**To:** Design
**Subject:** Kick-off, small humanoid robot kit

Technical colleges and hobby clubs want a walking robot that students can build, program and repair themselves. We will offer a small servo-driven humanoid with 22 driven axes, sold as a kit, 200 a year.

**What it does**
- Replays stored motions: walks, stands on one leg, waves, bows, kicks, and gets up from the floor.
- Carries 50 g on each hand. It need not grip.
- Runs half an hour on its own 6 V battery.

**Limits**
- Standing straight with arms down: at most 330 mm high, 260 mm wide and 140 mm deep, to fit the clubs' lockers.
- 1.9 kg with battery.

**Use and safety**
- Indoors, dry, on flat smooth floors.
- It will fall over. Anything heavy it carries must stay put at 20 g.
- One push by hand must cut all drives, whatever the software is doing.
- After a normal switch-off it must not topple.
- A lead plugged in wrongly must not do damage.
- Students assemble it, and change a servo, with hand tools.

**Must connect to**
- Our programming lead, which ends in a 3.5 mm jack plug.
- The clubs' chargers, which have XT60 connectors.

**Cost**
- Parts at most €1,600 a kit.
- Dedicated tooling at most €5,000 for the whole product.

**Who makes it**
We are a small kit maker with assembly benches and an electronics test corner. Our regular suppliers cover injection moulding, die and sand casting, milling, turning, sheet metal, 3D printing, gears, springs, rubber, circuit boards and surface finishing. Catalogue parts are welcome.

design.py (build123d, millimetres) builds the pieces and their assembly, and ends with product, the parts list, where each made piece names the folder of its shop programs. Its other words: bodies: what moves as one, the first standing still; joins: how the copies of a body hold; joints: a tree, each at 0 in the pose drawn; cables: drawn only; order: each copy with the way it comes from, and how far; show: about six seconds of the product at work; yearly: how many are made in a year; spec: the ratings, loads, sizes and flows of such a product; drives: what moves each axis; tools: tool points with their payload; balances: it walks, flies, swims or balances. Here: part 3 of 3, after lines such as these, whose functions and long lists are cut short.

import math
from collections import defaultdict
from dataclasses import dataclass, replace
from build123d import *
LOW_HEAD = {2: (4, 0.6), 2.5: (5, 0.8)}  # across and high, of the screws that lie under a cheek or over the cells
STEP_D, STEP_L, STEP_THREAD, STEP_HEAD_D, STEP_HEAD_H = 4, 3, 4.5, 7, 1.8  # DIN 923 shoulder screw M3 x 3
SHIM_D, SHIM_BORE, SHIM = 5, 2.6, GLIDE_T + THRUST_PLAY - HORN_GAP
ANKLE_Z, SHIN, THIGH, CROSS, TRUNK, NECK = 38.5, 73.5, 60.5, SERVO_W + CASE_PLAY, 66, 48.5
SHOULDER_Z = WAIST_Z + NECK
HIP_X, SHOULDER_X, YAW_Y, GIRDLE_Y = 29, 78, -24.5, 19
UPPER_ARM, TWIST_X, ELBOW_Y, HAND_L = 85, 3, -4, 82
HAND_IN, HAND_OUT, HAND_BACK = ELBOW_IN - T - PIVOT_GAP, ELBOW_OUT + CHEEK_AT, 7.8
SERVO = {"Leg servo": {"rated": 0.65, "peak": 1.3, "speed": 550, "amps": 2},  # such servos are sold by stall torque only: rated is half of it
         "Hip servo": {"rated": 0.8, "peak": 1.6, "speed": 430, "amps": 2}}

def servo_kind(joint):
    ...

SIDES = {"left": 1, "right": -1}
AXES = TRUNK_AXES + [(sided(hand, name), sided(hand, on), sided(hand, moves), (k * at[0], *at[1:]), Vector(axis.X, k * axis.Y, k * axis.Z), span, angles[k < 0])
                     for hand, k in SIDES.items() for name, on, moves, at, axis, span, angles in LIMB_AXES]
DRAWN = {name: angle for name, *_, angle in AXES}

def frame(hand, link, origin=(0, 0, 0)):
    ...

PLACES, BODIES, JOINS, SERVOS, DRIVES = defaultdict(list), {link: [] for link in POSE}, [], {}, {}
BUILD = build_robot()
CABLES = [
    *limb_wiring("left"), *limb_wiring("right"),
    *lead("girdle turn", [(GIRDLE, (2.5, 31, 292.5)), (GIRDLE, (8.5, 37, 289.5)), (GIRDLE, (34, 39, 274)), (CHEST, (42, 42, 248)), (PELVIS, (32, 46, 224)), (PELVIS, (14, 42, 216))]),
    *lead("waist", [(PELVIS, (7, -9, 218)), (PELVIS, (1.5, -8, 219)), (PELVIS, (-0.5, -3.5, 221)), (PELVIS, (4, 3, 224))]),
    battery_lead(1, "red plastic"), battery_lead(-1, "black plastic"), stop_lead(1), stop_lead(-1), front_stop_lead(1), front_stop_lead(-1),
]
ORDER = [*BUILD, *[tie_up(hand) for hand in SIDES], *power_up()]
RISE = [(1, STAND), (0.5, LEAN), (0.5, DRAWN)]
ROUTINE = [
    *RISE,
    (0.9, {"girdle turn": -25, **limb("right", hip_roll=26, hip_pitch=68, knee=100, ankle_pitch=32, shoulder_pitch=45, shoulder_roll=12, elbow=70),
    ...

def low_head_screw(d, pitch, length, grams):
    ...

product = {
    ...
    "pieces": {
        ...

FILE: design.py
        "Stop socket": {"bought": "keyed connector JST B2B-PH-K, 2 poles, 2 A", "finish": "white plastic", "material": "PA6", "grams": 0.15},
        "Stop plug": {"bought": "keyed plug JST PHR-2, 2 poles, 2 A", "finish": "white plastic", "material": "PA6", "grams": 0.1},
        "Thrust shim": {"bought": f"shim washer {SHIM_BORE} x {SHIM_D} x {SHIM:.2f}, chosen from a set of 0.2 to 0.9 in steps of 0.05", "finish": "steel", "material": "stainless steel 304", "grams": 0.06},
        "Board spacer": {"bought": "nylon spacer 4 x 2.2 x 2.5", "finish": "white plastic", "material": "PA6", "grams": 0.03},
        "Guard spacer": {"bought": "nylon spacer 4 x 2.2 x 4", "finish": "black plastic", "material": "PA6", "grams": 0.04},
        "Cable tie": {"bought": "nylon cable tie 2.5 x 100", "finish": "black plastic", "material": "PA6", "grams": 0.2},
        **{name: {"bought": "nylon cable tie 2.5 x 60", "finish": "black plastic", "material": "PA6", "grams": 0.1} for name in ("Lead tie", "Knee tie")},
        "Pivot screw": {"bought": "shoulder screw DIN 923 M3x3", "finish": "blackened steel", "material": "steel", "grams": 0.9,
                        "threads": [{"male": True, "d": 3, "pitch": 0.5, "from": [0, 0, -STEP_L], "to": [0, 0, -STEP_L - STEP_THREAD]}]},
        **low_head_screw(2, 0.4, 4, 0.12), **low_head_screw(2, 0.4, 5, 0.14), **low_head_screw(2, 0.4, 18, 0.4), **low_head_screw(2.5, 0.45, 6, 0.27),
        "Tail screw": {"bought": f"low-head screw M2x4, head {LOW_HEAD[2][0]} x {LOW_HEAD[2][1]}, yellow zinc", "finish": "brass", "material": "steel", "grams": 0.12,
                       "threads": [{"male": True, "d": 2, "pitch": 0.4, "from": [0, 0, 0], "to": [0, 0, -4]}]},
        "Clinch nut": {"bought": "CLINCH M3"},
        **{name: {"bought": name.replace("Screw", "ISO7045"), "finish": "blackened steel"} for name in PLACES if name.startswith("Screw")},
    },
    "bodies": BODIES,
    "joins": JOINS,
    "joints": [{"name": name, "type": "hinge", "on": on, "moves": moves, "at": frame("left", "pelvis").on(on).point(at), "axis": frame("left", "pelvis").on(on).way(axis), "range": [low - angle, high - angle]}
               for name, on, moves, at, axis, (low, high), angle in AXES],
    "drives": [{"joint": name, "by": DRIVES[name], **{key: SERVO[servo_kind(name)][key] for key in ("rated", "peak", "speed")}, "brake": False} for name, *_ in AXES],
    "tools": [{"on": f"{hand.title()} hand-1", "at": frame(hand, "hand").point((SHOULDER_X + (HAND_IN + HAND_OUT) / 2, ELBOW_Y, SHOULDER_Z - CROSS - UPPER_ARM - HAND_L + 15)), "payload_kg": 0.05} for hand in SIDES],
    # Pack, 6 V: by AWG 14 leads and the keyed white plug in the right flank (30 A, 60 A peak) to a 20 A blade fuse in a holder. It is charged by the same plug, off the board.
    # +6 V, servos: from the fuse through two 60 A MOSFETs, which close softly, to the board's 2 oz planes; 4.3 A on average, 1 A for each servo at rated torque.
    #   With all 22 stalled the pack's own resistance lets 21.5 A flow, which plug, MOSFETs and copper bear; the fuse holds 22 A, and only a short blows it.
    # +3.3 V: from the fuse, by a 200 mA resettable fuse, both stop switches, a diode, a hold-up capacitor and a regulator, 50 mA, for processor, memory, accelerometer and RS-232.
    # Each servo holds its own bridge and potentiometer, and has one three-wire lead (pulse by 1k, +6 V, ground; 2 A at stall) to its plug in CHANNELS.
    # There are no brakes. Two red rockers in series, in the middle of the back on J5 and in the chest plate on J6, are stop and off switches: either opens the MOSFETs and cuts all drives whatever
    #   the processor does, and takes the supply off the logic, so that nothing draws on the pack. The white plug never makes or breaks the servos' current.
    # The processor reads the pack ahead of the MOSFETs. It opens them only when parked, or on a stall. Under 5.3 V it parks; then, or after ten idle minutes, it sets a latch
    #   that shuts MOSFETs and regulator off until either rocker has been opened: 0.3 mA remain, less than the cells lose by themselves.
    # SW1 and SW2, in the left flank, choose one of four routines. The PC's 3.5 mm plug goes into J4 through the chest plate's lower right hole, only while motions are loaded.
    "cables": CABLES,
    "order": ORDER,
    "show": [{"move": {name: angle - DRAWN[name] for name, angle in angles.items()}, "seconds": seconds} for seconds, angles in ROUTINE[len(RISE):]],
    "spec": {"grams": 1900, "volts": 6, "run_hours": 0.5},
}
